**Remote-control astronaut robot toy with infrared gamepad**

**Who and why**
- For children from three years, indoors on smooth floors.
- The buyer supplies toy sets to a large retail chain that reopens the price every year. The set must look rich in a window box and stay cheap to build.

**What it does**
- Glides, turns on the spot and seems to walk, one foot after the other.
- Plays songs, lights two eyes, repeats a short program of moves, and notices a hand held before its chest.
- Arms are posed by the child and stay put. Each hand carries a 10 g accessory.
- The gamepad has two sticks, two keys and two triggers.

**Targets**
- 100,000 sets a year.
- Robot at most 260 mm tall. Gamepad at most 140 mm wide.
- Whole set with cells at most 700 g.
- Gliding speed 0.1 to 0.25 m/s.
- Robot supply 3.7 V, charged through USB micro-B, 5 V. 0.7 hours of mixed play per charge.
- Gamepad runs on two AA cells (IEC R6).

**Abuse it must survive**
- 110 N down on the head.
- 70 N on a hand, along the arm and from front to back.
- 70 N sideways on a foot.
- 70 N on a trigger.
- 0.34 N m twisting an arm.

**Safety and looks**
- ISO 8124-1 and EN 62115. Cell doors open only with a tool, and their screws stay in the door.
- Grey and yellow that cannot wear off. No screw heads seen from the front.

**Cost**
- Factory cost at most 9 euros a set, without AA cells and box, and 3 % less each year.

**Our shop**
- A toy factory with moulding, toolmaking, pad printing, ultrasonic welding, sewing and assembly lines. Suppliers offer circuit boards, motors, die castings, stampings, springs, headed and turned parts, rubber, wire sets and packaging.

## Design

**What the targets mean in forces**

The gamepad and its cells will take about 110 g of the 700 g, so I size the drive for a 590 g robot, or 5.8 N. Driving loads are small. The 70 N pulls and the 110 N lean decide the shells, hips and axles.

**1. Wheels do the walking**

A true walker must bring its weight over one foot at every step. With feet 45 mm off the middle, that takes 5.8 N × 45 mm = 260 mN m, and powered hips or ankles. The price rules that out. Instead, each foot hides one driven wheel and the legs swing freely. Both motors together glide, opposed motors turn the toy, and motors run in turn push one foot past the other. Two motors do everything.

**2. Four gear stages from a common motor**

The tyre is 24 mm across. Two tyres carrying three quarters of 5.8 N, at a friction of 0.8, skid at about 21 mN m a wheel. That is the most that driving can ask.

- A size 130 motor gives 0.8 mN m at 9,000 rpm.
- Stages of 8:28, 10:30, 10:30 and 10:28 make 88:1. At 89 % a stage this gives 44 mN m and 102 rpm, or 128 mm/s.
- Without the last stage the toy would run at 359 mm/s, above the limit.

Gears are module 0.5, alternately acetal and nylon; the three between motor and axle turn on 1.5 mm steel pins. The same gearbox goes the same way round into both feet, which saves a set of moulds.

**3. A clutch for the child who pushes**

Without a current limit, a stalled motor would put 2.6 mN m × 88 × 0.63 = 144 mN m on the last gear, and a pushing child can put more with or without one. Six sloping clutch teeth beside that gear are held by a spring of about 8.4 N, and slip at about 70 mN m. That value depends on friction and needs a test.

**4. Standing on four points**

The tyres stand about 12 mm behind the estimated centre of mass, and a roller at each toe 50 mm ahead of them. The toes so carry 12/50, a quarter of the weight, and the toy does not rock. The rollers are soft: their sideways grip holds the heading while one foot is driven. Hard skids would let the toy yaw. Heel rollers, 0.6 mm above the floor, catch it when it tips back.

If a child's 110 N comes down on one wheel, the 2 mm axle end sees 110 × 4.5 / 0.785 = 630 MPa. The axle is therefore hardened to class 10.9, about 900 MPa. The tyre is 4.5 mm deep, so that under more load the sole, 2 mm up, lands first.

**5. Soles that stay flat**

On a single hip pivot, an 8° stride would tilt the sole and lift the toe roller 7 mm from the wheel's level. Two equal acetal struts, 38 mm between pivots and 14 mm apart, make a parallelogram instead. The foot moves 5.3 mm each way. A small spring between the struts centres the leg with 0.56 N × 14 / 38 = 0.2 N at the foot, little enough for the wheel to overcome.

**6. Hips that take a 70 N pull**

A sideways pull at the sole bends the hip by 70 N × 70 mm = 4.9 N m. Shared by two 4 mm rods, that is 390 MPa each, so these too are class 10.9. One ABS hip block is moulded over both and screwed to the torso. Separate stub axles would each need their own deep socket in the thin shell. Lock nuts draw washers against shoulders on the axle and cannot clamp the legs.

**7. Arms that hold a pose**

Motors in the arms would break the price, and ratchets give only steps. Each joint squeezes a rubber ring from 1.5 to 1.15 mm. A level arm of about 30 g with its 10 g accessory needs about 21 mN m at the shoulder; I expect at least 60 from the rings. The shoulder swing has no stop of its own, so a twist slips instead of breaking it. Only an arm that is bent, or spread by less than 60°, can meet the helmet.

**8. Head, sensing and height**

The helmet is a 104 mm ball whose neck groove is trapped on a shelf between the torso halves. The infrared receiver forms a small dome on the crown, where it sees all round; behind the visor it would see only forward. This brings the height to 236.5 mm. Using the full 260 mm would only raise the weight. Two infrared emitters with a photodiode between them sit behind the chest lenses; like the boards' other small parts, they are not drawn.

**9. Supply and wires**

One 600 mAh pouch cell lies behind a door in the back. Each motor bridge is limited to 0.8 A, so the cell and its 2 A plug stay under 2 A. Two wires run down each leg close to its pivots, through a slot that passes their plug.

**10. Gamepad**

Two AA cells end to end, with contacts, need about 107 mm. In a 140 mm gamepad that leaves 16 mm a side for the grips. They lie side by side in a belly instead. The sticks and keys press one silicone mat. Ribs stop each trigger 0.7 mm in, past its switch's click at 0.25 mm.

**Making**

- Shells, caps and hands: self-coloured ABS, injection moulded, with no paint to wear or pay for. Large walls are 1.7 mm, small ones 1.4 mm, mostly with 0.65 to 1° of draft. Shells part at visible seams, and most screw wells lie along the mould's opening.
- Leg shells, upper arms, hands and struts are the same on both sides.
- Visor, lenses and sticks: PC. Diffuser: PS. Tyres and rollers: TPE.
- Axles, link rod, ankle and roller pins: cut or headed wire, knurled where they grip.
- Bought: motors, speaker, cell, switches, gear pins, rubber rings, screws, nuts and brass inserts. The doors' M2 screws have a waist that keeps them in the door.

**Assembly and service**

1. Load and close the gearboxes; fit wheels, struts and leg springs.
2. Drop rollers and gearbox into each sole, close the foot, then the leg shells.
3. Slide the legs onto the hip block's rods, fit washers and nuts, and cement the hip caps over them.
4. Close the forearms round hands and upper arms, then the shoulders, and cement the caps over their screws. Fill and close the helmet; fit plate, lenses, buttons and board to the chest.
5. Lay speaker, main board, legs, head and arms into the torso's rear half. Plug the 150 mm chest lead while the chest lies alongside, and close with six screws from behind.
6. Fit cell and door; build the gamepad and test its range.

For service, hip caps and inner elbow caps on rubber rings would prise off to reach nut and screw. A child could do the same, and caps 16 and 9 mm across can choke it. All caps on hips and arms are therefore cemented; hips, shoulders, elbows and forearms stay shut for repair.

**Check against the brief**

- Height 236.5 mm, gamepad about 120 mm wide: met.
- Mass: 590 g estimated for the whole set; to be weighed.
- Speed: 128 mm/s under load, 185 mm/s at the motor's unloaded 13,000 rpm, and 185 × 4.2 / 3.7 = 210 mm/s with a full cell: met.
- Run time: 0.7 h allows 0.86 A on average. Mixed play is to be tested; gliding non-stop at 1 A or more ends within 0.6 h.
- 3.7 V, USB and AA cells: met.
- Head, 110 N: the axle holds; shells to be tested.
- Hand, 70 N along the arm: 15 MPa in the shoulder peg; joints to be tested. From front to back: 17 MPa in the wrist stem and 27 in the shoulder peg with the arm down, but missed with it spread beyond about 35°; fully spread, 70 N × 87 mm / 62 mm³ = 98 MPa in the acetal peg is above its yield of about 65. The peg's collar and flange also lever at the 1.4 mm ABS shoulder wall between them, with 6.1 N m / 15 mm = about 400 N. Peg and wall must both be made strong enough for this before release: the peg's material and section, and how the wall passes the load on to the rest of the shoulder, have to be worked out. A hard outward pull on a raised arm works on its stop with a 78 mm lever, and is a weak spot: the 1.5 mm rib that stops it inside the shoulder must be made stronger.
- Foot, 70 N sideways: rods hold; about 36 MPa estimated in the helmet when held by it, against a yield of 42; to be tested. The same pull along the foot brings the hip block to an estimated 41 MPa, only 1 below yield, and may leave a slight set in the leg. That is too thin a margin for an estimate: the block needs a stronger section or material before release.
- Trigger, 70 N: a contact pressure of 70 N / 3.5 mm² = 20 MPa if one rib takes it all. The switch ends its travel at 0.25 mm, so it is loaded before the ribs are reached. Either the ribs must stand closer or the switch must be rated for 70 N; to be tested.
- Arm twist, 0.34 N m: the swing slips, until an arm held close or bent meets the helmet; to be tested.
- 10 g accessory: to be tested with production rings.
- Colours: met, as the plastic is coloured right through.
- Cell doors: met. Two cross-recessed screws hold each, and their 2 mm thread stays behind a 1.7 mm hole.
- Hidden screws: met. An arm swung overhead would turn an open screw well of its shoulder to the front, and one spread and swung forward would do the same with its forearm's. These four wells are closed with cemented caps, at the price of four more small mouldings.
- Safety standards: to be tested.
- 100,000 sets a year: moulding, heading and bought parts suit it; line capacity to be planned.
- Turning, walking, sound, lights and hand sensing: to be tested.
- Cost, 9 euros and 3 % less each year: not costed. Parts, moulds and assembly time have to be priced, and the yearly savings found.
- Moves are timed, without encoders, so a stored program drifts. How far has to be measured, and the buyer asked whether that will do.
- The model does not yet have the changes required above: stronger shoulder pegs, shoulder walls, arm-stop ribs and hip block, and closer trigger ribs or a trigger switch rated for 70 N.

design.py (build123d, millimetres) builds the pieces and their assembly, and ends with product, the parts list, where each made piece names the folder of its shop programs. Its other words: bodies: what moves as one, the first standing still; joins: how the copies of a body hold; joints: a tree, each at 0 in the pose drawn; stops: copies that meet at the end of a range; loops: pins that close a linkage; couples: gears, screws, belts and cables; rolls: how it runs on the floor; springs: their two ends; cables: drawn only; order: each copy with the way it comes from, and how far; show: about six seconds of the product at work; along: threaded on before the wire is fixed; beside: lies by the product; bends: pressed aside as the other moves; yearly: how many are made in a year; spec: the ratings, loads, sizes and flows of such a product; drives: what moves each axis; tools: tool points with their payload. Part 1 of 4:

FILE: design.py
"""Remote-control astronaut robot toy with its infrared gamepad.

The robot looks toward -y. Right and left are as seen from the front: right is +x.
"""

import math
from bisect import bisect
from functools import cache
from itertools import accumulate

from build123d import *


# Mouldings and screws
WALL = 1.7  # large shells
THIN = 1.4  # small shells and ribs
DRAFT = 1
POST_DRAFT = 0.65  # bosses, wells and ribs
SCREW, LONG_SCREW, SMALL_SCREW = (2.6, 8), (2.6, 10), (2.2, 6.5)
BOSS, SMALL_BOSS = (5.4, 2.08), (4.4, 1.76)  # outside, pilot hole
WELL, SMALL_WELL = (7.8, 5.4, 2.9), (6.8, 4.6, 2.4)  # outside, bore, clearance hole
WELL_FLOOR, WELL_SKIRT = 1.5, 0.8
# A cell door's screw stays in its door: it is driven once through a hole smaller than its thread, and then turns in it on its waist
CAPTIVE_SCREW, CAPTIVE_WAIST, CAPTIVE_HEAD = (2, 7, 0.4), 1.4, (4, 1.6)  # M2: diameter, length, pitch; the waist's diameter; across and high
CAPTIVE_HOLE, CAPTIVE_FLOOR = 1.7, 4.5  # the waist is as long as the well's floor is deep
INSERT_BOSS, INSERT_L, INSERT_WELL_D = (6, 3), 3, 8  # M2 heat-set brass insert
PLAY = 0.1  # between pieces that lie still on each other
RUN = 0.2  # between mouldings that move
BEARING = 0.15  # a moulded bore is this much larger than the steel pin that it runs on
KEY_GAP = 0.3  # round a button that its switch locates
GLUE = 0.05  # solvent joints
KNURLED = 0.06  # a knurled pin is this much larger than the waist of its hole
BOARD_T, BOARD_CORNER = 1.6, 2
LINE_D, LINE_DEEP = 1.3, 0.3  # cutter and depth of the panel lines
REVEAL = 0.5  # width and depth of the groove along a seam

# A sculpted body is (rows, centre, fullness, start, lift). The rows (z, x0, x1, y0, y1, rise) are the control
# polygon of its level sections, which are widest through the centre. Fullness runs from 0, an ellipse, to 1,
# a rectangle, for the four quarters. A section begins at the angle start and is bent up by rise x lift(y).
RING_POINTS, RING_COUNT = 36, 22


def level(y):
    return 0


# Head, about its centre
HEAD_Z, HEAD_R, CHIN_Z = 181.5, 52, -44
NECK_R, NECK_GROOVE_R, NECK_FLANGE_R = 24, 20, 23  # groove and flange
SHELF_Z, SHELF_T, SHELF_HALF = 127.6, 1.5, 25.7  # the torso's rib in that groove
VISOR = ((0, 43), (13, 42), (25, 38.3), (37, 29.7), (44.5, 18), (47.3, 4), (46.5, -10.5), (41.5, -23.5), (31, -31.7), (17, -34.6), (0, -35.1))  # right half (x, z)
VISOR_RIM = (3.2, 0.45)  # degrees wide, proud
VISOR_APEX, FACE_Y = 35, -16  # the recess behind the visor tapers toward this y, and has its floor here
VISOR_POST_X, EYE_X, EYE_Z, EYE_RING, EYE_BRIDGE = 36, 17, 2, (9, 12), 3
DIFFUSER_T, MASK, FACE_BOARD, FACE_BOARD_Y, FACE_SCREW_Z = 1.2, (82, 30), (60, 30), -6.3, 10.5
HELMET_SCREWS = ((-23, 24), (23, 24), (0, -19.5))  # (x, z)
CHIN_HOLE_D, CHIN_HOLE_Z = 1.5, -37.7
EAR_D, EAR_X, EAR_TAB = 30, (45.6, 56, 57.8), (17.5, 3)  # inner rim, face, ring; reach and half width of its tabs
RECEIVER_D, RECEIVER_FLANGE, RECEIVER_Z, RECEIVER_TOP = 4.8, (5.8, 1), 49.1, 55


def crown(y):
    return -(y / 20) ** 2


# Torso
TORSO = (((49.2, -4, 4, -1.5, 1.5, 0), (50.6, -18, 18, -27, 20, -0.3), (56, -30, 30, -40, 31, 0), (72, -41.5, 41.5, -47.5, 38, 0), (92, -49, 49, -49, 38, 0), (107, -54, 54, -48.5, 38, 0),
          (121, -47.5, 47.5, -38, 35, 0), (132, -43.5, 43.5, -25.5, 29, 0), (136.6, -41, 41, -18, 22, 0.8), (137.3, -17, 17, -9, 9, 0)),
         (0, 0), (0.7, 0.7, 0.86, 0.86), 90, crown)
TORSO_SCREWS = ((32.3, 128, -1.5), (43, 103, -8), (11, 58, -11.5))  # (x, z, y of the head's seat)
PLATE_T, PLATE_RIM, PLATE_BACK_Y = 2.5, 1.1, -12.5
PLATE_EDGE = ((0, 93.4), (8.5, 93.4), (15.3, 83), (24, 84.3), (33, 87.8), (39.6, 93), (42, 101.5), (46, 106.5), (49.6, 110.6))  # lower edge (x, z)
PLATE_BEVEL = ((0, 95.8), (9.9, 95.8), (16.8, 86.4), (23.5, 87.4), (31, 90.5), (36.8, 94.8), (39.8, 102.6), (43.3, 108.5), (46.8, 113.5))
PLATE_SLOT, PLATE_SLOT_W = ((39.6, 113.6), (35.8, 107.5), (34.3, 100), (31, 94.6), (25, 92.3)), 1.6
PLATE_SCREW = (29, 114, -30.5)  # (x, z, y of the boss's end)
COLLAR_Z, COLLAR, COLLAR_RIB, COLLAR_T, COLLAR_BORE = 141, (28.6, 15), 1.7, 1.8, 26.3  # ellipse seen from the front: centre, half axes
COLLAR_TAB = ((0, 121.4), (7.1, 121.4), (9, 126), (0, 126))
LENS_PITCH, LENS_Z, LENS_D, LENS_Y = 15.5, 108.8, 7.4, -49
LENS_SLEEVE_D, LENS_SEAT_Y = 9, -41
LENS_RINGS = ((6.6, 4.4), (9, 6.4))  # outer and inner radius of the side and middle rings
BUTTON_FRAME = ((0, 69.8), (11.8, 69.8), (17.4, 77.6), (8.2, 93.1), (0, 93.1))
POWER_BUTTON = ((0, 81.8), (8.6, 86.4), (5.9, 91.4), (0, 91.4))
SIDE_BUTTON = ((1.9, 71.8), (10.6, 71.8), (15, 77.5), (10.2, 82.3), (1.9, 78.8))
BUTTON_AT, BUTTON_PROUD = ((0, 87.2), (7.6, 76.6), (-7.6, 76.6)), 1.9  # power, light, music (x, z)
BUTTON_FLANGE, BUTTON_FLANGE_DEPTH = 0.9, WALL + 0.5  # clear of the wall, which must not hold the switch down
CHEST_BOARD, CHEST_BOARD_Y, CHEST_SCREW = ((0, 69.5), (14, 69.5), (22.5, 84), (22.5, 115), (0, 115)), -33.5, (18, 90)

# In the back
BACK_Y, BACK_Z = 29.5, 91  # the flat that the cell lies on, and its lower edge
DOOR, DOOR_Y, DOOR_SEAT_Y, DOOR_SCREWS = (30, 91.4, 126), 39, 37.2, ((25.2, 119), (-25.2, 98.4))
CELL, CELL_Z, CELL_PAD, CELL_PAD_CORNER = (41.5, 30, 5), 108.7, (30, 20, 4), 3
LEAD_HOLE = (25, 103)
MAIN_BOARD, MAIN_BOARD_Y, MAIN_SCREWS = (38.5, 93, 120), 23.2, ((-27.5, 112), (27.5, 112), (-17, 97), (17, 97))
SWITCH_AT, USB_AT = (-34.5, 103), (34.5, 103)
SPEAKER_D, SPEAKER_H, SPEAKER_Y, SPEAKER_Z = 28, 5, 29, 74.5
GRILLE = ((-8, 14), (-4, 20), (0, 22), (4, 20), (8, 14))  # height over the speaker's centre, length
HIP_SCREW, HIP_FLANGE_Y, HIP_FIN_Y, HIP_HALF = (12.5, 86.5), (13, 15), (-15, -13), 18.6
HIP_WEB, HIP_CRANK = 4.4, (-2, 2.5)  # the web between the hip block's tubes: thick; the root of its flange: lower and upper edge from the hip axis

# Arms: x runs out along the swing axis, the arm hangs toward -z
SHOULDER_X, SHOULDER_Z, SHOULDER_TILT = 59, 126.5, 20
SHOULDER_R, SHOULDER_HALF, SHOULDER_EDGE, SHOULDER_FLAT, SHOULDER_LOW = 17.7, 17.5, 8, 12, 16
SHOULDER_STEP = ((7.4, -17), (9.2, -12.8), (17, -11.4), (17, -17))  # cut from the lower outer corner (x, z)
SLOT_HALF, SLOT_END = 7, 140  # the slot that the upper arm moves in, and its end from straight down
DISC_D, ELBOW_CAP_D, CAP_T, CAP_SUNK = 15, 9, 1.4, 0.45
TORSO_FACE, TORSO_SEAT = 13.1, 16.3  # the torso's side and the friction seat behind it, from the spread axis
PEG_D, PEG_BORE, PEG_COLLAR_D, PEG_FLANGE_D, PEG_SQUARE = 8.9, 5.2, 16, 14, 5.8
RING_FLANGE, RING_RAMP = (12.4, 1, 2.2), (0.45, 2)  # behind a friction ring: across, thick, length of the cone that the ring is pushed over; depth and length of the ramp at a seam
RING_CORD, RING_SQUEEZED, PIVOT_D, PIVOT_BOSS_D, PIVOT_WELL, WEB = 1.5, 1.15, 6, 9.4, 6.4, 2
FOREARM_CAP = (6.4, 1, 15.4)  # over the forearm's screw: across, thick, and its seat from the seam
UPPER_R, BLOCK_HALF, TONGUE_HALF = 15.3, 9.5, 4.5
ELBOW_DROP, ELBOW_R, FORK_HALF, FORK_FLOOR = 26.5, 8, 13, -11.5
ELBOW_DISH, ELBOW_FACE = (5.4, 6.3), 12.4  # the hollow round an elbow cap: radius of floor and rim, and its floor from the seam
WRIST_DROP, WRIST_WALL, FOREARM_SCREW_Z = 36, 2.4, -23  # wall and screw
FORK_RIBS, FORK_RIB_T = ((7.3, -8), (-9.3, -10.5)), 1.1  # they carry the walls of each lug on to the wrist: y and upper end
WRIST_BORE, WRIST_COLLAR_D = 4.2, 11.6  # the hand's stem is as thick as the shoulder peg


def slant(y):
    return 0.2 * y


FOREARM = (((-WRIST_DROP, -2, 2, -2, 2, 0), (-35.7, -11, 11, -10.5, 10.5, 0), (-29, -15.5, 15.5, -14.5, 14.5, 0), (-19, -17, 17, -15.5, 15.5, 0.5), (-9.5, -16, 16, -14.5, 14.5, 1), (-8, -3, 3, -3, 3, 0)),
           (0, 0), (0.7, 0.7, 0.7, 0.7), 0, slant)
HAND_R, HAND_BORE_R, HAND_HALF, HAND_INNER_HALF, HAND_MOUTH, HAND_DROP = 15, 7.3, 9.5, 5, 57, 15.7
SPREAD_RANGE, ELBOW_RANGE, SPREAD_PAST_HELMET = (8, 70), (0, 80), 60  # the swing has no stop that a child could break
POSE = {1: (-2, 22, 0, 0), -1: (2, 10, 60, 10)}  # swing forward, spread, elbow and wrist of the right and left arm

# Legs
HIP_Z, ANKLE_Z, STRIDE = 72, 34, 8  # ankle and stride angle
LINK_Y, PIN_D, EYE_D, EYE_L, EYE_LEAD = -14, 4, 7.4, 11, 0.7
ANKLE_D, ANKLE_HEAD, ANKLE_SHANK_L, ANKLE_FLOAT = 5, (7.6, 1.5), 15.5, 0.4  # journal, head, the thinner shank, and the strut's end play on the journal
HIP_AXLE_L, LINK_ROD_L, ROD_LEAD = 117, 111, 0.8
HIP_THREAD = (3, 0.5, 2.68)  # M3: diameter, pitch, pitch diameter
STRUT_Z, STRUT_T, STRUT_FLAG, POCKET_LEAD = (HIP_Z + ANKLE_Z) / 2, 3.8, 3.3, (1.1, 0.8)  # thickness of the web and of the flag; length and depth of the pocket's ramps
HIP_NUT, HIP_WASHER, HIP_WELL = (5.5, 2.4, 4), (3.2, 9, 0.8), 11.3  # ISO 10511 M3: across flats, hexagon, height; ISO 7093; room for a socket spanner
LEG_SEAM, LEG_BOTTOM, LEG_INSIDE = 40.5, 49.5, 19
LEG = (((46, 22.5, 61.5, -27, 27, 0), (50.5, 19, 65.5, -31, 31, 0), (57, 19, 65.5, -31, 31, 0), (70, 19, 62.5, -30, 30, 0), (85, 20, 56.5, -22, 22, 0), (95, 28, 49, -11, 11, 0), (96, 38, 43, -2.5, 2.5, 0)),
       (LEG_SEAM, 0), (0.9, 0.8, 0.9, 0.8), 0, level)
LEG_ROOM = (((40, 17.8, 68, -36.5, 36.5, 0), (56, 17.8, 67, -34.5, 34.5, 0), (71, 17.8, 64, -31.5, 31.5, 0), (86.5, 18.5, 58, -25, 25, 0), (96.5, 27, 50, -14, 14, 0), (97.2, 37.5, 43.5, -4, 4, 0)),
            (LEG_SEAM, 0), (0.9, 0.8, 0.9, 0.8), 0, level)  # what the swinging leg takes out of the torso
LEG_SCREWS, LEG_SLOT_W = ((-22.5, 57), (22.5, 57)), 4.9  # (y, z); a two-way JST PH plug passes the slot
LEG_BAND, LEG_DIMPLE_D, LEG_DIMPLE_Z = (1.4, 0.3), 2.6, 66  # the sunk band along the seam: wide, deep
HIP_CAP_D, HIP_CAP_RISE, HIP_CAP_BORE = 16, 2.8, 6.6
# At the foot the spring gives 0.2 N to start a stride and 0.4 N at its end, where the body's weight takes 0.2 N of that
LEG_SPRING = (0.35, 4.4, 8, 12, 10)  # wire, outside, coils, free and fitted length

# Feet
FOOT_X, SOLE_Z = 45, 2
HEEL_START, HEEL_RUN, HEEL_RISE = -55, 92, 32  # the sole sweeps up toward the heel
SEAM_Z, SEAM_RISE = 9.5, 0.75


def heel(y):
    return HEEL_RISE * (max(0, y - HEEL_START) / HEEL_RUN) ** 2


FOOT = (((SOLE_Z, 18, 72, -57, 23, 0), (2.5, 12, 78, -61.5, 28.5, 0), (4.5, 9.5, 80, -64, 33, 0.3), (8.5, 7, 82.5, -66, 37.5, 0.78),
         (22, 9, 80, -63, 36, 0.5), (38, 12, 74, -57.5, 34, 0.17), (47, 18, 69, -43, 31.5, 0), (48, 28, 60, -30, 22, 0)),
        (FOOT_X, -22), (0.8, 0.8, 0.8, 0.8), 90, heel)
INSTEP_Z, INSTEP = 43.5, (18.3, 66.3, 34, 14)  # well that the leg dips into: x0, x1, half length, corner
INSTEP_SLOT = (7.5, -21, 14)  # for struts and wires: half width, y0, y1
INSTEP_DIMPLE_D, INSTEP_DIMPLE_Y = 2, -38.5
TOE, TOE_PROUD, TOE_FLANGE = ((32.5, 19.5), (62, 19.5), (56.5, 38), (36.5, 38)), 0.5, 1.6  # outline of the insert (x, z)
TOE_CENTRE = (-25, 15)  # (y, z); the panel lines are (x, angle from upright about it)
TOE_LINES = (((23.3, 10), (24.3, 34), (24.9, 54), (25.2, 70), (27.3, 79), (33.5, 82)), ((64.5, 10), (66.4, 32), (67.8, 52), (68.2, 69), (66.5, 79), (61, 82)))
FOOT_SCREWS = ((-25, -43.5, 21), (25, -43.5, 21), (-13, 27.2, 31), (13, 27.2, 31))  # from the foot's middle (x, y, z of the seat)
# The heel rollers are clear of the floor, and only catch the toy when it is tipped back.
ROLLER_D, ROLLER_W, ROLLER_PIN = 10, 5, (2, 11)
ROLLERS = ((-44, ROLLER_D / 2), (23.8, ROLLER_D / 2 + 0.6))  # toe and heel (y, z)

# Foot drive, about the wheel's centre
WHEEL_Y, TYRE_D, TYRE_W, RIM_D = 6, 24, 9, 15  # the tyre, 60 Shore A, is deep enough to let the sole land when the toy is dropped or leant on
MODULE, SHIFT, LONG_TIPS, BACKLASH, CENTRE_PLAY = 0.5, 0.3, 0.15, 0.02, 0.1  # the wheels' longer tips keep the mesh when the bores have their most play
STAGES = ((8, 28), (10, 30), (10, 30), (10, 28))  # teeth of pinion and wheel, from the motor on
STAGE_ANGLES = (189, 110, 186, 168)  # from each wheel's centre to its pinion's
RATIO = math.prod(wheel / pinion for pinion, wheel in STAGES)
FACE, OUTPUT_FACE, PINION_L = 2, 2.9, (4.3, 2.8, 2.8, 5.4)
GEAR_X = (-8, -8.3, -10.8, -13.3, -16.95)  # the face of each gear that looks toward the motor
GEAR_PIN, GEAR_PIN_X, GEAR_BOSS_D, GEAR_PLAY = (1.5, 16), -6.9, 3.6, 0.12
CASE_X, CASE_WALL, CASE_CORNER = (-23.2, -14, -6), 1.2, 4.5  # lid's outside, seam, motor plate's outside
CASE_TOP = INSTEP_Z - WALL - PLAY - TYRE_D / 2  # the instep shuts it in when the toy is lifted
CASE = ((9.3, -8.9), (9.3, 18), (0, CASE_TOP), (-26, CASE_TOP), (-37.5, 16), (-37.5, -8.9))  # outline (y, z)
CASE_SCREWS, CASE_LUGS, LUG_Z = ((3, 12.5), (-11.5, 14.5), (-31, -2)), (-41.5, 13.3), (-2.2, 0.6)
LUG_REACH, LUG_CHEEK = (7, 3.6, 3.4), 8  # from its screw to its root, to its pocket's back and to its end; height of its cheeks
CLUTCH_D, CLUTCH_HUB_D, CLUTCH_TEETH, CLUTCH_RISE = 10, 5, 6, 0.5
CLUTCH_SPRING = (0.7, 7, 2.5, 6.8, 4.6)  # wire, outside, coils, free and fitted length
CLUTCH_END = GEAR_X[4] - OUTPUT_FACE - CLUTCH_SPRING[4]
AXLE_D, AXLE_X = 2, (-28, 4.5)  # its knurled ends
AXLE_JOURNAL, AXLE_COLLAR = (2.5, -15.7, -TYRE_W / 2), (4, -12.6, -11.4)  # diameter, from, to; the collar lies beside the third gear's teeth
MOTOR_D, MOTOR_FLATS, MOTOR_L, MOTOR_SHAFT, MOTOR_BOSS = 20.1, 15.1, 25, (2, 9), (6.1, 1.6)  # size 130
MOTOR_CAP, MOTOR_TAB, MOTOR_BACK_D = 5, (6.6, 3), 10  # the last is kept free for the rear bearing and the shaft's end of any make
MOTOR_TORQUE, MOTOR_RPM, STAGE_YIELD = 0.0008, 9000, 0.89  # N m and speed under load; what one stage passes on

# On the boards
TACT_W, TACT_H, TACT_BODY, TACT_HEAD, TACT_PINS, TACT_TRAVEL = 6, 7.3, 3.5, 2.4, (6.5, 4.5), 0.25
SLIDE_BODY, SLIDE_LEVER, SLIDE_TRAVEL, SLIDE_LEG = (8.6, 4.4, 4.5), (2, 1.5, 4), 2, 4.1
USB_SHELL = (7.5, 2.5, 5.6)  # USB micro-B socket
PLUG_PITCH, PLUG_TOP, PLUG_OFFSET = 2, 8, 0.55  # JST PH; its body lies beside the row of pins
# A plug is (ways, x, y, turn, on the board's underside), in the board's plane
MAIN_PLUGS = {"cell": (3, LEAD_HOLE[0] - PLUG_OFFSET, LEAD_HOLE[1], -90, True), "right motor": (2, 26, 97.2, 0, False), "left motor": (2, -26, 97.2, 0, False),
              "speaker": (2, -8, 97.2, 0, False), "chest": (5, 5, 97.2, 0, False), "head": (4, 0, 116.8, 0, False)}
CHEST_PLUGS = {"chest": (5, 0, 98, 0, True)}
FACE_PLUGS = {"head": (4, 0, -3.9, 0, True), "receiver": (3, 0, 2.8, 0, True)}
PAD_PLUGS = {"cells": (2, -35, -1, 90, True)}


# Gamepad: y points to its nose, and the seam of its shells is at z = 0
PAD_FACE, PAD_TOP, PAD_UNDER, PAD_DRAFT = ((18, 20), (41, 15), (50, 4), (50, -14), (20, -18)), 11, 10, 8  # right half
PAD_WAIST, PAD_NOSE, PAD_RAMP = (35, -38, 7.6), (11, 22.5, 5), ((11.5, -20), (11.5, -24), (9, -28))
PAD_PLATEAU, PAD_VENTS, PAD_LAMP_Y = ((5, -1), (6.5, 0.8), (10, 0.8), (12, 4), (12, 15.5)), (2.2, 6.6), 10
PAD_BARS, PAD_BAR_W, PAD_LAMP_D = ((-3.2, 7.5), (0, 6), (3.2, 4.5)), 2.1, 1.5  # sunk bars across the lamp: y from it, half length
GRIP_AT, GRIP_SPLAY = (35, -12), 12.5
GRIP = (((-3, -7, 7, -3, 3, 0), (-2.5, -16, 13.5, -8, 7.5, 0), (8, -19.5, 17.5, -14, 12.5, 0), (22, -19, 17.5, -17, 13.5, 0), (36, -13.5, 17, -19, 13, 0),
         (52, -11.5, 14.5, -18, 11.5, 0), (59.5, -8, 9, -11, 7, 0), (60, -2.5, 2.5, -3, 2.5, 0)), (0, 0), (0.65, 0.65, 0.65, 0.65), 270, level)
GRIP_STRIP, GRIP_STRIP_W = ((40, -23.5), (45.6, -42.5)), 3.2
GRIP_LINES = (((45.5, -19.5), (46.5, -23), (49, -32), (51.5, -43), (53.5, -54)), ((33, -20), (27.5, -22.5), (26, -27), (29.5, -36), (36, -47), (41.5, -60)))
STICK_X, STICK_RING, STICK_DOME, STICK_SLOT, STICK_STEM, STICK_TOP, STICK_CAP = 29, (15.5, 12.2), (10, 17), (13, 4), (6, 3.4), 26, (14, 5.5)
STICK_PIVOT_Z, STICK_TILT, STICK_ARM, STICK_ARM_TOP, STICK_PIN_D = 7, 10, 7.7, 1.6, 3
KEY_LEGS = ((4, -3.9), (8.4, -11.9))  # they stop a key on the board
KEY, KEY_AT, KEY_TOP, KEY_TRAVEL = ((1.6, -4), (8, -4), (11.2, -9), (7.4, -12.3), (1.6, -12.3)), (5.8, -8.2), 13, 1.3
TRIGGER_AT, TRIGGER_SPLAY, TRIGGER = (30.5, 17.3), 12.3, (7.9, -5.4, -0.3, 2.6)  # half length, lower and upper edge, proud
TRIGGER_BACK, TRIGGER_BASE, TRIGGER_TRAVEL = -3.6, -8.3, 0.7  # its flange and its switch's base, from the shell's face; its way to the stops
TRIGGER_RIBS, TRIGGER_RIB_TOP = ((-7.3, -11), (0, -14.5), (7.3, -15)), -1.8  # from the trigger's middle, and how far back they reach
PAD_BOARD, PAD_BOARD_Z, PAD_BOARD_SCREWS = ((45, -13), (45, 3), (37, 12.5)), 0.25, ((14.5, 6), (41.5, -8))
PAD_SCREWS, PAD_SEAT_Z = ((13, 15.3), (44, -50)), -1.5
MAT, MAT_T, MAT_DOME, PILL_GAP = ((-33.5, -12.3), (30, -12.3), (41, -3.5), (41, 12), (-33.5, 12)), 0.8, 3.85, 1
PILL, MAT_VENT = (2.5, 0.5), (1, 0.25)  # across and thick; wide and deep
BELLY, PAD_DEEP = (39.5, -33, 10), 20.6
BAY_Y, BAY_Z, BAY, BAY_DOOR, BAY_DOOR_T, BAY_SCREW_X = -11, -4.6, (26.6, 15), (36.8, 17.5), 1.5, 32.6  # for two AA cells
AA_D, AA_L, AA_PITCH, CONTACT_X, CONTACT = 14.3, 50.3, 15, 27.8, (9, 14.3, 0.3)
# IEC R6 cells are 49.2 to 50.5 long, and squeeze the conical spring to between 5.1 and 3.8
CONTACT_BUTTON, CONTACT_SPRING_FREE = 1.3, 7.5  # from the plate's back
EMITTER_D, EMITTER_Y = 5, 13.3


def tan(degrees):
    return math.tan(math.radians(degrees))


def polar(length, degrees):
    return length * math.cos(math.radians(degrees)), length * math.sin(math.radians(degrees))


def across_x(x):
    """The plane at x, drawn in (y, z), looking toward +x."""
    return Plane.YZ.offset(x)


def across_y(y):
    """The plane at y, drawn in (x, z), looking toward -y."""
    return Plane.XZ.offset(-y)


def across_z(z):
    return Plane.XY.offset(z)


def slab(x=(-150, 150), y=(-150, 150), z=(-150, 300)):
    """All that lies between the given limits."""
    return Solid.make_box(abs(x[1] - x[0]), abs(y[1] - y[0]), abs(z[1] - z[0]), Plane((min(x), min(y), min(z))))


def post(root, tip, d, draft=POST_DRAFT):
    """A round post or core pin, d across at its tip and thicker toward its root."""
    way = Vector(tip) - Vector(root)
    plane = Plane(root, z_dir=way)
    if draft:
        return Solid.make_cone(d / 2 + way.length * tan(draft), d / 2, way.length, plane)
    return Solid.make_cylinder(d / 2, way.length, plane)


def hole(a, b, d):
    return post(a, b, d, 0)


def rect(u0, u1, v0, v1):
    return (u0, v0), (u1, v0), (u1, v1), (u0, v1)


def both_sides(half):
    """An outline from its right half."""
    return (*half, *((-u, v) for u, v in reversed(half) if u))


def prism(plane, corners, depth, taper=0, corner=0, grow=0):
    """An outline with round corners, grown all round, and extruded with draft."""
    way = plane.z_dir * math.copysign(1, depth)
    with BuildPart() as body:
        with BuildSketch(plane) as outline:
            Polygon(*corners, align=None)
            if grow:
                offset(amount=grow, kind=Kind.INTERSECTION)
            if corner:
                fillet(outline.vertices(), corner)
        extrude(amount=abs(depth), dir=way)
        if taper:
            draft([face for face in body.faces() if abs(face.normal_at().dot(way)) < 0.5], Plane(plane.origin, z_dir=way), taper)
    return body.solid()


def tapered(sketch, height, draft):
    """A sketch on the ground plane, raised with draft."""
    face = sketch.face()
    return Solid.extrude_taper(face if face.normal_at().Z > 0 else -face, (0, 0, height), draft)


def turned(profile, plane=Plane.XY):
    """A profile (r, z) turned about the plane's normal; a corner (r, z, radius) is rounded."""
    with BuildPart() as body:
        with BuildSketch(Plane.XZ) as section:
            Polygon(*(p[:2] for p in profile), align=None)
            for r, z, radius in (p for p in profile if len(p) == 3):
                fillet(section.vertices().sort_by_distance((r, z))[0], radius)
        revolve(axis=Axis.Z)
    return body.solid().moved(plane.location)


def faired(rows, lift):
    """Rows at even steps on the smooth curve that the control polygon gives."""
    for _ in range(5):
        cut = [tuple(p + (q - p) * t for p, q in zip(a, b)) for a, b in zip(rows, rows[1:]) for t in (0.25, 0.75)]
        rows = [rows[0], *cut[1:-1], rows[-1]]
    run = [0, *accumulate(math.hypot(b[0] - a[0] + (b[5] - a[5]) * lift, math.dist(a[1:5], b[1:5]) / 2) for a, b in zip(rows, rows[1:]))]
    steps = [(bisect(run, s := run[-1] * k / RING_COUNT) - 1, s) for k in range(RING_COUNT)]
    return [*(tuple(p + (q - p) * (s - run[i]) / (run[i + 1] - run[i]) for p, q in zip(rows[i], rows[i + 1])) for i, s in steps), rows[-1]]


def ring(form, z, x0, x1, y0, y1, rise):
    """The points of one section of a sculpted body."""
    _, (xm, ym), fullness, start, lift = form
    points = []
    for k in range(RING_POINTS):
        c, s = polar(1, start + 360 * k / RING_POINTS)
        r = math.sqrt(2 / (1 + math.sqrt(1 - (2 * c * s * fullness[2 * (s > 0) + (c > 0)]) ** 2)))
        y = ym + r * s * (y1 - ym if s > 0 else ym - y0)
        points.append(Vector(xm + r * c * (x1 - xm if c > 0 else xm - x0), y, z + rise * lift(y)))
    return points


@cache
def skin(form, depth=0):
    """A sculpted body lofted through its sections, with its surface sunk by depth."""
    grid, sections = [ring(form, *row) for row in faired(form[0], form[4](10))], []
    for i, points in enumerate(grid):
        below, above, sunk = grid[max(i - 1, 0)], grid[min(i + 1, RING_COUNT)], []
        for k, p in enumerate(points):
            q = p - (points[(k + 1) % RING_POINTS] - points[k - 1]).cross(above[k] - below[k]).normalized() * depth
            sunk.append(q if 0 < i < RING_COUNT else Vector(q.X, q.Y, p.Z + (-depth if i else depth)))
        sections.append(Wire([Edge.make_spline(sunk, periodic=True, parameters=list(range(RING_POINTS + 1)))]))
    return Solid.make_loft(sections)


def meets(body, start, way):
    """Where a line from start first meets the body's surface, and the normal there."""
    hits = body.find_intersection_points(Axis(start, way))
    return min((h for h in hits if (h[0] - Vector(start)).dot(Vector(way)) > 0), key=lambda h: (h[0] - Vector(start)).length)


def panel_line(spots):
    """The cutter of a shallow groove through spots (point, normal) of a surface."""
    path = Edge.make_spline([p + n * (LINE_D / 2 - LINE_DEEP) for p, n in spots])
    return Solid.sweep(Face(Wire.make_circle(LINE_D / 2, Plane(path @ 0, x_dir=spots[0][1].cross(path % 0).cross(path % 0) * -1, z_dir=path % 0))), Wire([path]))


def screw_well(seat, way, back, size=WELL, boss=BOSS, thick=WELL_FLOOR):
    """The well that a screw's head lies in, and what is cut out of it. Its skirt centres on the boss."""
    seat, way, (outside, bore, clear) = Vector(seat), Vector(way), size
    floor = seat + way * thick
    end = floor + way * WELL_SKIRT * bool(boss)
    cuts = [post(seat - way * back, seat, bore), hole(seat - way, end + way * PLAY, clear)]
    if boss:
        cuts.append(post(end + way * PLAY, floor, boss[0] + PLAY, 8))
    return post(seat - way * (back + 1), end, outside), cuts


def captive_well(seat, way, back, outside, boss):
    """Its deep floor bears on the insert, and has room for the thread of the undone screw."""
    well, cuts = screw_well(seat, way, back, (outside, SMALL_WELL[1], CAPTIVE_HOLE), boss, CAPTIVE_FLOOR)
    seat, way = Vector(seat), Vector(way)
    return well, [*cuts, post(seat + way * (CAPTIVE_FLOOR + PLAY), seat + way * WELL_FLOOR, CAPTIVE_SCREW[0] + 0.3)]


def pilot_hole(top, way, deep, size=BOSS):
    """A drafted core-pin hole for a thread-forming screw, with a lead-in."""
    d = size[1]
    return turned([(0, -0.2), (d / 2 + 0.4, -0.2), (d / 2, 0.3), (d / 2 - deep * tan(0.55), deep), (0, deep)], Plane(top, z_dir=way))


def insert_hole(top, way):
    return pilot_hole(top, way, INSERT_L + 1, INSERT_BOSS)


def ring_ramps(seat, bore):
    """What is cut from a split wall whose seat, on z = 0 of that plane, a friction ring slides onto: a ramp each side of the seam, on y = 0, and a chamfer round the bore."""
    (deep, long), r = RING_RAMP, RING_FLANGE[0] / 2 + 0.5
    ramp = prism(across_x(-r), ((0, -deep), (2 * long, deep), (-2 * long, deep)), 2 * r)
    return [cut.moved(seat.location) for cut in (ramp, turned([(0, -deep), (bore / 2 - 0.05, -deep), (bore / 2 + 2 * deep, deep), (0, deep)]))]


def ring_flange(z):
    """The profile (r, z) of the flange behind a friction ring, with its cone."""
    (d, thick, cone), r = RING_FLANGE, PEG_D / 2
    return [(r, z), (d / 2, z + 0.06), (d / 2, z + thick), (r - 0.2, z + thick + cone), (0, z + thick + cone + 0.12)]


def screw_boss(room, top, way, size=BOSS):
    """A boss from top to the wall of the room, cored down to that wall."""
    top, way = Vector(top), Vector(way)
    spot, normal = meets(room, top, way)
    deep = (spot - top).length
    return post(top + way * (deep + 12), top, size[0]), [pilot_hole(top, way, deep - 0.3, size)]


def rib(root, tip, across, width, thick):
    """A flat rib from root to tip, width along across and thick at its tip, with draft."""
    way = Vector(tip) - Vector(root)
    grow = way.length * tan(POST_DRAFT)
    return prism(Plane(root, x_dir=across, z_dir=way), rect(-width / 2, width / 2, -thick / 2, thick / 2), way.length, POST_DRAFT, grow=grow)


def gathered(features):
    """Posts and their cuts as two lists."""
    features = list(features)
    return [f[0] for f in features], [cut for f in features for cut in f[1]]


def handed(part, side):
    return part if side > 0 else part.mirror(Plane.YZ)


# ---------------------------------------------------------------- head

def helmet_body(depth=0):
    """Ball and neck, sunk by depth; sunk, it is open at the bottom."""
    r, chin, low, high = HEAD_R - depth, CHIN_Z + depth, SHELF_Z - HEAD_Z - SHELF_T / 2 - 0.4, SHELF_Z - HEAD_Z + SHELF_T / 2 + 0.4
    rim = math.sqrt(r * r - (chin + 0.3) ** 2)
    neck = [(NECK_R - depth, chin), (NECK_R - depth, high + 0.2 + depth), (NECK_GROOVE_R - depth, high + depth)]
    foot = [(NECK_GROOVE_R - depth, low - 6), (0, low - 6)] if depth else [(NECK_GROOVE_R, low), (NECK_FLANGE_R, low - 0.1), (NECK_FLANGE_R, low - 1.5), (0, low - 2.4)]
    with BuildPart() as body:
        with BuildSketch(Plane.XZ):
            with BuildLine():
                ThreePointArc((0, r), (r, 0), (rim, chin + 0.3))
                Polyline((rim, chin + 0.3), *neck, *foot, (0, r))
            make_face()
        revolve(axis=Axis.Z)
    return body.solid()


def face_recess(shift=0, floor=FACE_Y):
    """The funnel behind the visor, which meets the ball in the visor's outline; shift moves its flank back."""
    outline, sections = both_sides(VISOR), []
    for y in (floor, -HEAD_R - 8):
        points = []
        for x, z in outline:
            k = (y - shift - VISOR_APEX) / (-math.sqrt(HEAD_R ** 2 - x * x - z * z) - VISOR_APEX)
            points.append(Vector(x * k, y, z * k))
        sections.append(Wire([Edge.make_spline(points, periodic=True, parameters=list(range(len(points) + 1)))]))
    return Solid.make_loft(sections, ruled=True)


def visor_rim():
    """The raised band round the visor."""
    points = []
    for x, z in both_sides(VISOR):
        r = math.hypot(x, z)
        k = HEAD_R * math.sin(math.asin(r / HEAD_R) + math.radians(VISOR_RIM[0])) / r
        points.append(Vector(x * k, -5, z * k))
    outline = Wire([Edge.make_spline(points, periodic=True, parameters=list(range(len(points) + 1)))])
    return Solid.extrude(Face(outline), (0, -HEAD_R, 0)) & Solid.make_sphere(HEAD_R + VISOR_RIM[1])


def helmet_ribs(way):
    """Ribs of the front (way -1) or rear half, notched at the seam for the ears' tabs and the receiver's flange."""
    (rim, _, _), (reach, half), ribs = EAR_X, EAR_TAB, []
    for x in (-1, 1):
        for z in (-1, 1):
            at = Vector(x * (rim + 2), 0, z * (EAR_D / 2 + 1.2))
            ribs.append(rib(at + (0, way * 28, 0), at, (1, 0, 0), 9, 1.3) - slab(x=(x * (rim - PLAY), x * 60), y=(-half - PLAY, half + PLAY)))
        at = Vector(x * 2.3, 0, RECEIVER_Z)
        ribs.append(rib(at + (0, way * 24, 0), at, (0, 0, 1), 4.4, 1.3) - slab(y=(-3, 3), z=(RECEIVER_Z - GLUE, 60)))
    return ribs


def helmet_openings():
    return [hole((x * EAR_X[0], 0, 0), (x * 70, 0, 0), EAR_D + 2 * PLAY) for x in (-1, 1)] + [hole((0, 0, RECEIVER_Z), (0, 0, 70), RECEIVER_D + 2 * PLAY)]


def neck_key(way):
    """It lies in a notch of the torso's shelf and keeps the head from turning."""
    z = SHELF_Z - HEAD_Z
    return prism(across_y(way * (NECK_GROOVE_R - 0.5)), rect(-1.5, 1.5, z - 1.5, z + 1.5), -way * 2.5, DRAFT)


def make_helmet_front():
    back = FACE_Y + WALL
    bosses = [post((x, back - 1, z), (x, 0, z), BOSS[0]) for x, z in HELMET_SCREWS]
    pilots = [pilot_hole((x, 0, z), (0, -1, 0), -back) for x, z in HELMET_SCREWS]
    for z in (EYE_Z - FACE_SCREW_Z, EYE_Z + FACE_SCREW_Z):
        bosses.append(post((0, back - 1, z), (0, FACE_BOARD_Y, z), SMALL_BOSS[0]))
        pilots.append(pilot_hole((0, FACE_BOARD_Y, z), (0, -1, 0), FACE_BOARD_Y - back, SMALL_BOSS))
    with BuildPart() as front:
        add([helmet_body() & slab(y=(-70, 0)), visor_rim()])
        add(helmet_body(WALL).cut(face_recess(3.1, back), *bosses, *helmet_ribs(-1)), mode=Mode.SUBTRACT)
        add(neck_key(-1))
        add([face_recess(), *helmet_openings(), *pilots], mode=Mode.SUBTRACT)
        with BuildSketch(across_y(FACE_Y - 1)):
            with Locations((-EYE_X, EYE_Z), (EYE_X, EYE_Z)):
                Circle(EYE_RING[1] + 1)
            with Locations((-VISOR_POST_X, EYE_Z), (VISOR_POST_X, EYE_Z)):
                Circle(WELL[2] / 2)
        extrude(amount=-WALL - 2, mode=Mode.SUBTRACT)
        add(post((0, -40, CHIN_HOLE_Z), (0, -30, CHIN_HOLE_Z), CHIN_HOLE_D), mode=Mode.SUBTRACT)
    return front.part


def helmet_wells():
    return [screw_well((x, WELL_FLOOR, z), (0, -1, 0), HEAD_R) for x, z in HELMET_SCREWS]


def make_helmet_rear():
    wells, cuts = gathered(helmet_wells())
    with BuildPart() as rear:
        add(helmet_body() & slab(y=(0, 70)))
        add(helmet_body(WALL).cut(*wells, *helmet_ribs(1)), mode=Mode.SUBTRACT)
        add([neck_key(1), *(well & slab(y=(-5, 0)) for well in wells)])
        add([*helmet_openings(), *cuts], mode=Mode.SUBTRACT)
    return rear.part


def make_visor():
    end = FACE_Y - DIFFUSER_T - THIN
    room = Solid.make_sphere(HEAD_R - WALL)
    posts, pilots = gathered(screw_boss(room, (x, end, EYE_Z), (0, -1, 0)) for x in (-VISOR_POST_X, VISOR_POST_X))
    with BuildPart() as visor:
        Sphere(HEAD_R)
        add(room.cut(*posts), mode=Mode.SUBTRACT)
        add(face_recess(-RUN), mode=Mode.INTERSECT)
        add(pilots, mode=Mode.SUBTRACT)
    return visor.part


def eye_arcs(grow):
    """Two rings, each parted into an upper and a lower arc."""
    with BuildSketch() as arcs:
        with Locations((-EYE_X, 0), (EYE_X, 0)):
            Circle(EYE_RING[1] + grow)
            Circle(EYE_RING[0] - grow, mode=Mode.SUBTRACT)
        Rectangle(MASK[0], EYE_BRIDGE - 2 * grow, mode=Mode.SUBTRACT)
    return arcs.sketch


def face_plate(thick):
    with BuildPart() as plate:
        with BuildSketch():
            SlotOverall(*MASK)
            with Locations((-VISOR_POST_X, 0), (VISOR_POST_X, 0)):
                SlotOverall(BOSS[0] + 0.6, WELL[2], mode=Mode.SUBTRACT)
        extrude(amount=thick)
    return plate.part


def make_eye_mask():
    with BuildPart() as mask:
        add(face_plate(THIN))
        extrude(eye_arcs(PLAY), amount=THIN, mode=Mode.SUBTRACT)
    return mask.part


def make_diffuser():
    with BuildPart() as diffuser:
        add(face_plate(DIFFUSER_T))
        extrude(eye_arcs(0), amount=DIFFUSER_T + 1)
    return diffuser.part


def make_ear():
    r, (rim, face, ring), (reach, half) = EAR_D / 2, [x - EAR_X[0] for x in EAR_X], EAR_TAB
    outside = [(r, 0), (r - 0.2, face, 2.6), (9.6, face + 0.3), (9.2, ring, 0.7), (6.8, ring, 0.5), (6.2, ring - 1), (5.2, ring - 1), (4.4, ring - 0.3, 1), (0, ring - 0.1)]
    with BuildPart() as ear:
        add(turned([*outside, (0, ring - 2.2), (7.8, ring - 2.2), (8.6, face - 1.2), (r - 0.2 - THIN, face - THIN, 1.3), (r - THIN, 0)]))
        with Locations((0, (r - 1 + reach) / 2, THIN / 2), (0, -(r - 1 + reach) / 2, THIN / 2)):
            Box(2 * half, reach - r + 1, THIN)
    return ear.part


# ---------------------------------------------------------------- torso

def shoulder_frame(side):
    """At the spread axis, with x pointing out along the swing axis."""
    return Pos(side * SHOULDER_X, 0, SHOULDER_Z) * Rot(0, -side * SHOULDER_TILT, 0) * Rot(0, 0, 90 - 90 * side)


def beside_torso(inset):
    """All that lies outside the two slanted, drafted flats at that distance from the spread axes."""
    back = -inset - 60 * tan(DRAFT)
    wedge = prism(across_z(-45), ((-inset, 0), (back, -60), (30, -60), (30, 60), (back, 60)), 80)
    return [wedge.moved(shoulder_frame(side)) for side in (-1, 1)]


def peg_bearings():
    """The bores for the shoulder pegs."""
    return [hole((-22, 0, 0), (0, 0, 0), PEG_D + RUN).moved(shoulder_frame(side)) for side in (-1, 1)]


def peg_ramps():
    seat = Plane((-TORSO_SEAT, 0, 0), (0, 0, 1), (-1, 0, 0))
    return [cut.moved(shoulder_frame(side)) for side in (-1, 1) for cut in ring_ramps(seat, PEG_D + RUN)]


def neck_shelf(way):
    """A web at each end ties it to the torso's roof."""
    plate, x = rib((0, way * 36, SHELF_Z), (0, 0, SHELF_Z), (1, 0, 0), 2 * SHELF_HALF, SHELF_T), SHELF_HALF - THIN / 2
    webs = [rib((side * x, way * 36, SHELF_Z + 6), (side * x, 0, SHELF_Z + 6), (0, 0, 1), 12, THIN) for side in (-1, 1)]
    return plate.fuse(*webs).cut(hole((0, 0, 120), (0, 0, 135), 2 * (NECK_GROOVE_R + PLAY)), slab(x=(-1.6, 1.6), y=(0, way * (NECK_GROOVE_R + 2.2))))


def neck_opening():
    return hole((0, 0, SHELF_Z + 1.3), (0, 0, 160), 2 * (NECK_R + RUN))


def leg_rooms(depth=0):
    return [handed(skin(LEG_ROOM, depth), side) for side in (-1, 1)]


def torso_screws():
    return [(side * x, y, z) for x, z, y in TORSO_SCREWS for side in (-1, 1)]


def clamps_hip_block(z):
    return z == TORSO_SCREWS[2][1]


def from_front(corners, grow=0, corner=0, draft=0, back=-20):
    """An outline (x, z) carried forward through the chest."""
    return prism(across_y(back), corners, back + 62, draft, corner, grow)


def collar_oval(grow, way):
    """The collar's outline carried through the chest; its draft widens it (way 1) or narrows it toward the front."""
    with BuildPart() as oval:
        for y in (0, -50):
            with BuildSketch(across_y(y)):
                with Locations((0, COLLAR_Z)):
                    Ellipse(*(half + grow - way * (y + 30) * tan(POST_DRAFT) for half in COLLAR))
        loft(ruled=True)
    return oval.solid()


def button_outlines():
    return both_sides(POWER_BUTTON[:-1]), SIDE_BUTTON, tuple((-x, z) for x, z in reversed(SIDE_BUTTON))


def lens_places():
    return [(k * LENS_PITCH, LENS_Z) for k in (-1, 0, 1)]


def chest_wells():
    """The wells for the chest plate's bosses and the tubes for the lenses, and what is cut out of them."""
    wells = []
    for side in (-1, 1):
        x, z, y = side * PLATE_SCREW[0], *PLATE_SCREW[1:]
        wells.append((post((x, -60, z), (x, y + WELL_FLOOR, z), SMALL_WELL[0] + 0.4), [post((x, -60, z), (x, y, z), SMALL_BOSS[0] + RUN), hole((x, y - 1, z), (x, y + 3, z), SMALL_WELL[2])]))
    for x, z in lens_places():
        cuts = [post((x, -60, z), (x, LENS_SEAT_Y, z), LENS_D + PLAY), post((x, -35, z), (x, LENS_SEAT_Y, z), LENS_SLEEVE_D + RUN)]
        wells.append((post((x, -60, z), (x, LENS_SEAT_Y, z), LENS_D + 2.6), cuts))
    return wells


def make_torso_front():
    room = skin(TORSO, WALL)
    tops = [(x, HIP_FIN_Y[0] if clamps_hip_block(z) else y - WELL_FLOOR, z) for x, y, z in torso_screws()]
    bosses = [screw_boss(room, top, (0, -1, 0)) for top in tops]
    bosses += [screw_boss(room, (x, CHEST_BOARD_Y, z), (0, -1, 0), SMALL_BOSS) for x, z in both_sides([CHEST_SCREW])]
    posts, cuts = gathered(bosses + chest_wells())
    with BuildPart() as collar_line:
        add([collar_oval(COLLAR_RIB, -1), from_front(both_sides(COLLAR_TAB[1:-1]))])
        add([collar_oval(0, 1), prism(across_y(0), rect(-50, 50, HEAD_Z + CHIN_Z - 0.8, 170), 50, -DRAFT)], mode=Mode.SUBTRACT)
    with BuildPart() as front:
        add(skin(TORSO) & slab(y=(-70, 0)))
        add([skin(TORSO, -COLLAR_T) & collar_line.solid(), skin(TORSO, -PLATE_RIM) & from_front(both_sides(BUTTON_FRAME[1:-1]), corner=1.2)])
        add(room.cut(*beside_torso(TORSO_SEAT), neck_shelf(-1), *posts), mode=Mode.SUBTRACT)
        add([*beside_torso(TORSO_FACE), *leg_rooms(), neck_opening(), *peg_bearings(), *peg_ramps()], mode=Mode.SUBTRACT)
        add([*cuts, *(from_front(outline, KEY_GAP, 1.1, DRAFT, -40) for outline in button_outlines())], mode=Mode.SUBTRACT)
    return front.part


def back_flat(depth=0):
    """The step in the back that takes the cell and its door."""
    return prism(across_x(-70), ((BACK_Y - depth, BACK_Z - depth), (60, BACK_Z - depth - 0.7), (60, 150), (BACK_Y - depth, 150)), 140)


def grille():
    with BuildPart() as slots:
        with BuildSketch(across_y(44)):
            for up, length in GRILLE:
                with Locations((0, SPEAKER_Z + up)):
                    SlotOverall(length, 2.2)
        extrude(amount=13, taper=DRAFT)
    return slots.solids()


def rear_wells():
    return [screw_well((x, y, z), (0, -1, 0), 45 - y, boss=None if clamps_hip_block(z) else BOSS) for x, y, z in torso_screws()]

def make_torso_rear():
    room, inside = skin(TORSO, WALL), BACK_Y - WALL
    wells, cuts = gathered(rear_wells())
    posts, pilots = gathered(screw_boss(room, (side * HIP_SCREW[0], HIP_FLANGE_Y[1], HIP_SCREW[1]), (0, 1, 0)) for side in (-1, 1))
    for x, z in MAIN_SCREWS:
        posts.append(post((x, BACK_Y, z), (x, MAIN_BOARD_Y, z), SMALL_BOSS[0]))
        pilots.append(pilot_hole((x, MAIN_BOARD_Y, z), (0, 1, 0), BACK_Y - 0.8 - MAIN_BOARD_Y, SMALL_BOSS))
    r = SPEAKER_D / 2
    posts.append(turned([(r - 1.3, 0), (r + PLAY, 0), (r + RUN, -1.5), (r + 1.3, -1.5), (r + 1.6, 14), (r - 1.6, 14)], Plane((0, SPEAKER_Y, SPEAKER_Z), z_dir=(0, 1, 0))))
    for side in (-1, 1):  # a web closes the cleft between the speaker's seat and each lowest well
        way = Vector(side * TORSO_SCREWS[2][0], 0, TORSO_SCREWS[2][1] - SPEAKER_Z).normalized()
        at = Vector(0, SPEAKER_Y - 1.2, SPEAKER_Z) + way * (r + 1.9)
        posts.append(rib(at + (0, 9, 0), at, way.cross(Vector(0, 1, 0)), 6.6, 1.9))
    for (x, z, _), (u, v) in zip(TORSO_SCREWS, ((0, 1), (1, 0), (0, -1))):  # webs tie the long wells to the wall
        posts += [rib((side * (x + 6.5 * u), 40, z + 6.5 * v), (side * (x + 6.5 * u), 2, z + 6.5 * v), (u, 0, v), 6, THIN) for side in (-1, 1)]
    door_seat = DOOR_SEAT_Y - CAPTIVE_FLOOR
    with BuildPart() as rear:
        add(skin(TORSO) & slab(y=(0, 70)))
        add(room.cut(*beside_torso(TORSO_SEAT), back_flat(WALL), neck_shelf(1), *wells, *posts), mode=Mode.SUBTRACT)
        add([*beside_torso(TORSO_FACE), *leg_rooms(), neck_opening(), *peg_bearings(), *peg_ramps(), back_flat()], mode=Mode.SUBTRACT)
        add([*(well & slab(y=(-20, 0)) for well in wells), *(post((x, BACK_Y - 1, z), (x, door_seat, z), INSERT_BOSS[0]) for x, z in DOOR_SCREWS)])
        pilots += [insert_hole((x, door_seat, z), (0, -1, 0)) for x, z in DOOR_SCREWS]
        add([*cuts, *pilots, *grille()], mode=Mode.SUBTRACT)
        with BuildSketch(across_y(inside - 0.5)):
            with Locations(SWITCH_AT):
                RectangleRounded(2.6, 5.2, 0.5)
            with Locations(USB_AT):
                RectangleRounded(4, 8.8, 1)  # USB micro-B socket
            with Locations(LEAD_HOLE):
                RectangleRounded(5.5, 9, 1)
        extrude(amount=-WALL - 1, mode=Mode.SUBTRACT)
    return rear.part


def on_chest(x, z, proud):
    spot, normal = meets(skin(TORSO), (x, -80, z), (0, 1, 0))
    return spot + normal * proud, normal


def plate_bevel():
    """The cutter that bevels the chest plate's lower edge."""
    sections = []
    for edge, top in zip(PLATE_EDGE[1:], PLATE_BEVEL[1:]):
        (low, normal), (high, _) = on_chest(*edge, PLATE_RIM), on_chest(*top, PLATE_T + PLAY)
        a, b = low + (low - high) * 0.6, high + (high - low) * 0.3
        sections.append([a, b, a + normal * 6])
    left = [[Vector(-p.X, p.Y, p.Z) for p in section] for section in reversed(sections)]
    return Solid.make_loft([Wire.make_polygon(section) for section in left + sections], ruled=True)


def plate_slot():
    """The wavy slot that the grey chest shows through."""
    spine, sections = Edge.make_spline([Vector(p) for p in PLATE_SLOT]), []
    for y in (-25, -55):
        r = PLATE_SLOT_W / 2 - (y + 38) * tan(POST_DRAFT)
        left, right = ([spine @ (k / 8) + (spine % (k / 8)).rotate(Axis.Z, turn) * r for k in range(9)] for turn in (90, -90))
        ends = [Edge.make_three_point_arc(left[-t], spine @ t + spine % t * r * (2 * t - 1), right[-t]) for t in (0, 1)]
        sections.append(Wire([Edge.make_spline(left), Edge.make_spline(right), *ends]).moved(across_y(y).location))
    return Solid.make_loft(sections, ruled=True)


def behind_plate():
    """The plate ends here; under the shoulders, where it runs thin, it ends further forward."""
    return prism(across_x(-70), ((20, 160), (PLATE_BACK_Y, 160), (PLATE_BACK_Y, 122), (PLATE_BACK_Y - 6, 108), (PLATE_BACK_Y - 6, 60), (20, 60)), 140)


def make_chest_plate():
    outline = both_sides((*PLATE_EDGE[1:], (60, 122), (60, 145)))
    rings, bores = [], []
    for x, z in lens_places():
        (spot, normal), (outer, inner) = on_chest(x, z, PLATE_T), LENS_RINGS[x == 0]
        rings.append(turned([(0, -2.4), (outer + 1.9, -2.4), (outer - 0.7, 0.7, 0.6), (0, 0.7)], Plane(spot, z_dir=normal)))
        bores.append(turned([(0, -0.7), (inner - 1.2, -0.7), (inner + 0.5, 1), (0, 1)], Plane(spot, z_dir=normal)))
        bores.append(post((x, -60, z), (x, -40, z), LENS_D + PLAY))
    for side in (-1, 1):
        spot, normal = on_chest(side * 8.7, LENS_Z, PLATE_T)
        rings.append(prism(Plane(spot - normal, x_dir=normal.cross(Vector(0, 0, 1)), z_dir=normal), rect(-2.4, 2.4, -1.8, 1.8), 1.5, 30))
    x, z, y = PLATE_SCREW
    bosses, pilots = gathered(screw_boss(skin(TORSO), (side * x, y, z), (0, -1, 0), SMALL_BOSS) for side in (-1, 1))
    with BuildPart() as plate:
        add(skin(TORSO, -PLATE_T) & from_front(outline, draft=0.55, back=PLATE_BACK_Y + 1))
        add(plate_bevel(), mode=Mode.SUBTRACT)
        add(rings)
        add(skin(TORSO, -GLUE).cut(*bosses), mode=Mode.SUBTRACT)
        add([collar_oval(COLLAR_RIB + 0.45, 1), from_front(both_sides(COLLAR_TAB[1:-1]), PLAY), *beside_torso(TORSO_FACE - 0.4), behind_plate()], mode=Mode.SUBTRACT)
        add([*(handed(plate_slot(), side) for side in (-1, 1)), *bores, *pilots], mode=Mode.SUBTRACT)
    return plate.part


def collar_bore():
    return hole((0, 0, 120), (0, 0, 150), 2 * COLLAR_BORE)


def make_collar():
    with BuildPart() as collar:
        add(skin(TORSO, -COLLAR_T - 0.3) & collar_oval(-0.45, -1))
        add([skin(TORSO, -GLUE), collar_bore(), slab(y=(PLATE_BACK_Y, 0)), slab(z=(HEAD_Z + CHIN_Z - RUN, 150))], mode=Mode.SUBTRACT)
    return collar.part


def chest_button(k):
    """Its stem sits on the square head of its switch, and a flange behind the wall keeps it from coming off."""
    outline, (x, z), head, square = button_outlines()[k], BUTTON_AT[k], CHEST_BOARD_Y - TACT_H, TACT_HEAD / 2 - 0.03
    with BuildPart() as button:
        add(skin(TORSO, -BUTTON_PROUD) & from_front(outline, 0, 0.8, DRAFT, -40))
        add(skin(TORSO, BUTTON_FLANGE_DEPTH) & from_front(outline, BUTTON_FLANGE, 1.6, 0, -40))
        stem = post((x, -55, z), (x, head + 2, z), 4.4)
        add([(skin(TORSO, BUTTON_FLANGE_DEPTH + 1) - stem), (skin(TORSO, -0.4) & from_front(outline, -1.1, 0.6, DRAFT, -39)) - stem, slab(y=(head + 2, 0))], mode=Mode.SUBTRACT)
        add(prism(across_y(head + 3), rect(x - square, x + square, z - square, z + square), 3), mode=Mode.SUBTRACT)
        add(post((x, head + 1, z), (x, head - 5, z), 1.5), mode=Mode.SUBTRACT)
    return button.part


def make_power_button():
    return chest_button(0)


def make_light_button():
    return chest_button(1)


def make_music_button():
    return chest_button(2)


def make_lens():
    """A dark cap over one infrared diode; its sleeve stands on the chest board."""
    seat, top, r, sleeve = CHEST_BOARD_Y - LENS_SEAT_Y - GLUE, CHEST_BOARD_Y - LENS_Y, LENS_D / 2, LENS_SLEEVE_D / 2
    with BuildPart() as lens:
        add(turned([(sleeve - 1.1, 0), (sleeve, 0), (sleeve - 0.1, seat), (r, seat), (r - 0.1, top - 0.5, 0.8), (0, top + 0.3), (0, top - 1), (r - 1.15, top - 1.5), (r - 1.05, seat - 1.1), (sleeve - 1.2, seat - 1.1)]))
    return lens.part


def door_wells():
    return [captive_well((x, DOOR_SEAT_Y, z), (0, -1, 0), 4, INSERT_WELL_D, INSERT_BOSS) for x, z in DOOR_SCREWS]


def make_cell_door():
    (half, z0, z1), deep = DOOR, DOOR_Y - BACK_Y
    wells, cuts = gathered(door_wells())
    with BuildPart() as room:
        add(prism(across_y(BACK_Y), rect(-half, half, z0, z1), WALL - deep, 2, 3.6, -THIN))
        fillet(room.faces().sort_by(Axis.Y)[-1].edges(), 1)
        add(wells, mode=Mode.SUBTRACT)
        add([rib((x, DOOR_Y, z), (x, BACK_Y + 0.5, z), (0, 0, 1), 9, 1) for x, z in ((-CELL[0] / 2 - 1.2, 116), (CELL[0] / 2 + 1.2, 101))], mode=Mode.SUBTRACT)  # they locate the cell
    with BuildPart() as door:
        add(prism(across_y(BACK_Y), rect(-half, half, z0, z1), -deep, 2, 5))
        fillet(door.faces().sort_by(Axis.Y)[-1].edges(), 2.2)
        add([room.solid(), *cuts], mode=Mode.SUBTRACT)
    return door.part


def make_cell_pad():
    with BuildPart() as pad:
        with BuildSketch():
            RectangleRounded(*CELL_PAD[:2], CELL_PAD_CORNER)
        extrude(amount=CELL_PAD[2])
    return pad.part


def make_hip_block():
    """Two tubes that are moulded over the hip axle and the link rod, a flange for two screws, a fin that the torso's lowest screws clamp, and a spine between them.
    A thick web keeps the two rods in one plane when a foot is pulled against its stop."""
    (x_top, z_top), (x_low, z_low, _), taper = HIP_SCREW, TORSO_SCREWS[2], POST_DRAFT
    flange = ((2.5, HIP_Z + HIP_CRANK[0]), (HIP_FLANGE_Y[0] + 1, HIP_Z + 6), (HIP_FLANGE_Y[1], HIP_Z + 8), (HIP_FLANGE_Y[1], z_top + 4), (HIP_FLANGE_Y[0], z_top + 4), (HIP_FLANGE_Y[0], HIP_Z + 8.5), (1, HIP_Z + HIP_CRANK[1]))
    spine = ((LINK_Y, z_low - 2), (HIP_FLANGE_Y[0] + 0.5, HIP_Z + 5), (HIP_FLANGE_Y[0] + 0.5, z_top + 3), (LINK_Y, HIP_Z + 3))
    with BuildPart() as block:
        add([post((0, y, HIP_Z), (HIP_HALF, y, HIP_Z), EYE_D + 0.4) for y in (0, LINK_Y)])
        add(prism(Plane.YZ, flange, x_top + 3, taper))
        add(prism(Plane.YZ, rect(LINK_Y + 1, -1, HIP_Z - HIP_WEB / 2, HIP_Z + HIP_WEB / 2), HIP_HALF - 0.2, taper))
        add(prism(Plane.YZ, rect(*HIP_FIN_Y, z_low - 3.4, HIP_Z - 2), x_low + 2.6, taper))
        add(prism(Plane.YZ, spine, 1))
        add([hole((HIP_HALF + 1, y, HIP_Z), (0, y, HIP_Z), PIN_D) for y in (0, LINK_Y)], mode=Mode.SUBTRACT)
        for x, z, y in ((x_top, z_top, HIP_FLANGE_Y[1] + 0.5), (x_low, z_low, HIP_FIN_Y[1] + 0.5)):
            r = WELL[2] / 2
            add(prism(across_y(y), ((x - r, z - r), (x + 5, z - r - 0.2), (x + 5, z + r + 0.2), (x - r, z + r)), 3, corner=r - 0.05), mode=Mode.SUBTRACT)
        mirror(about=Plane.YZ)
    return block.part


# ---------------------------------------------------------------- arms

PIVOT_SEAT = WEB / 2 + 2.1  # the pivot screw's head, from the middle of the web
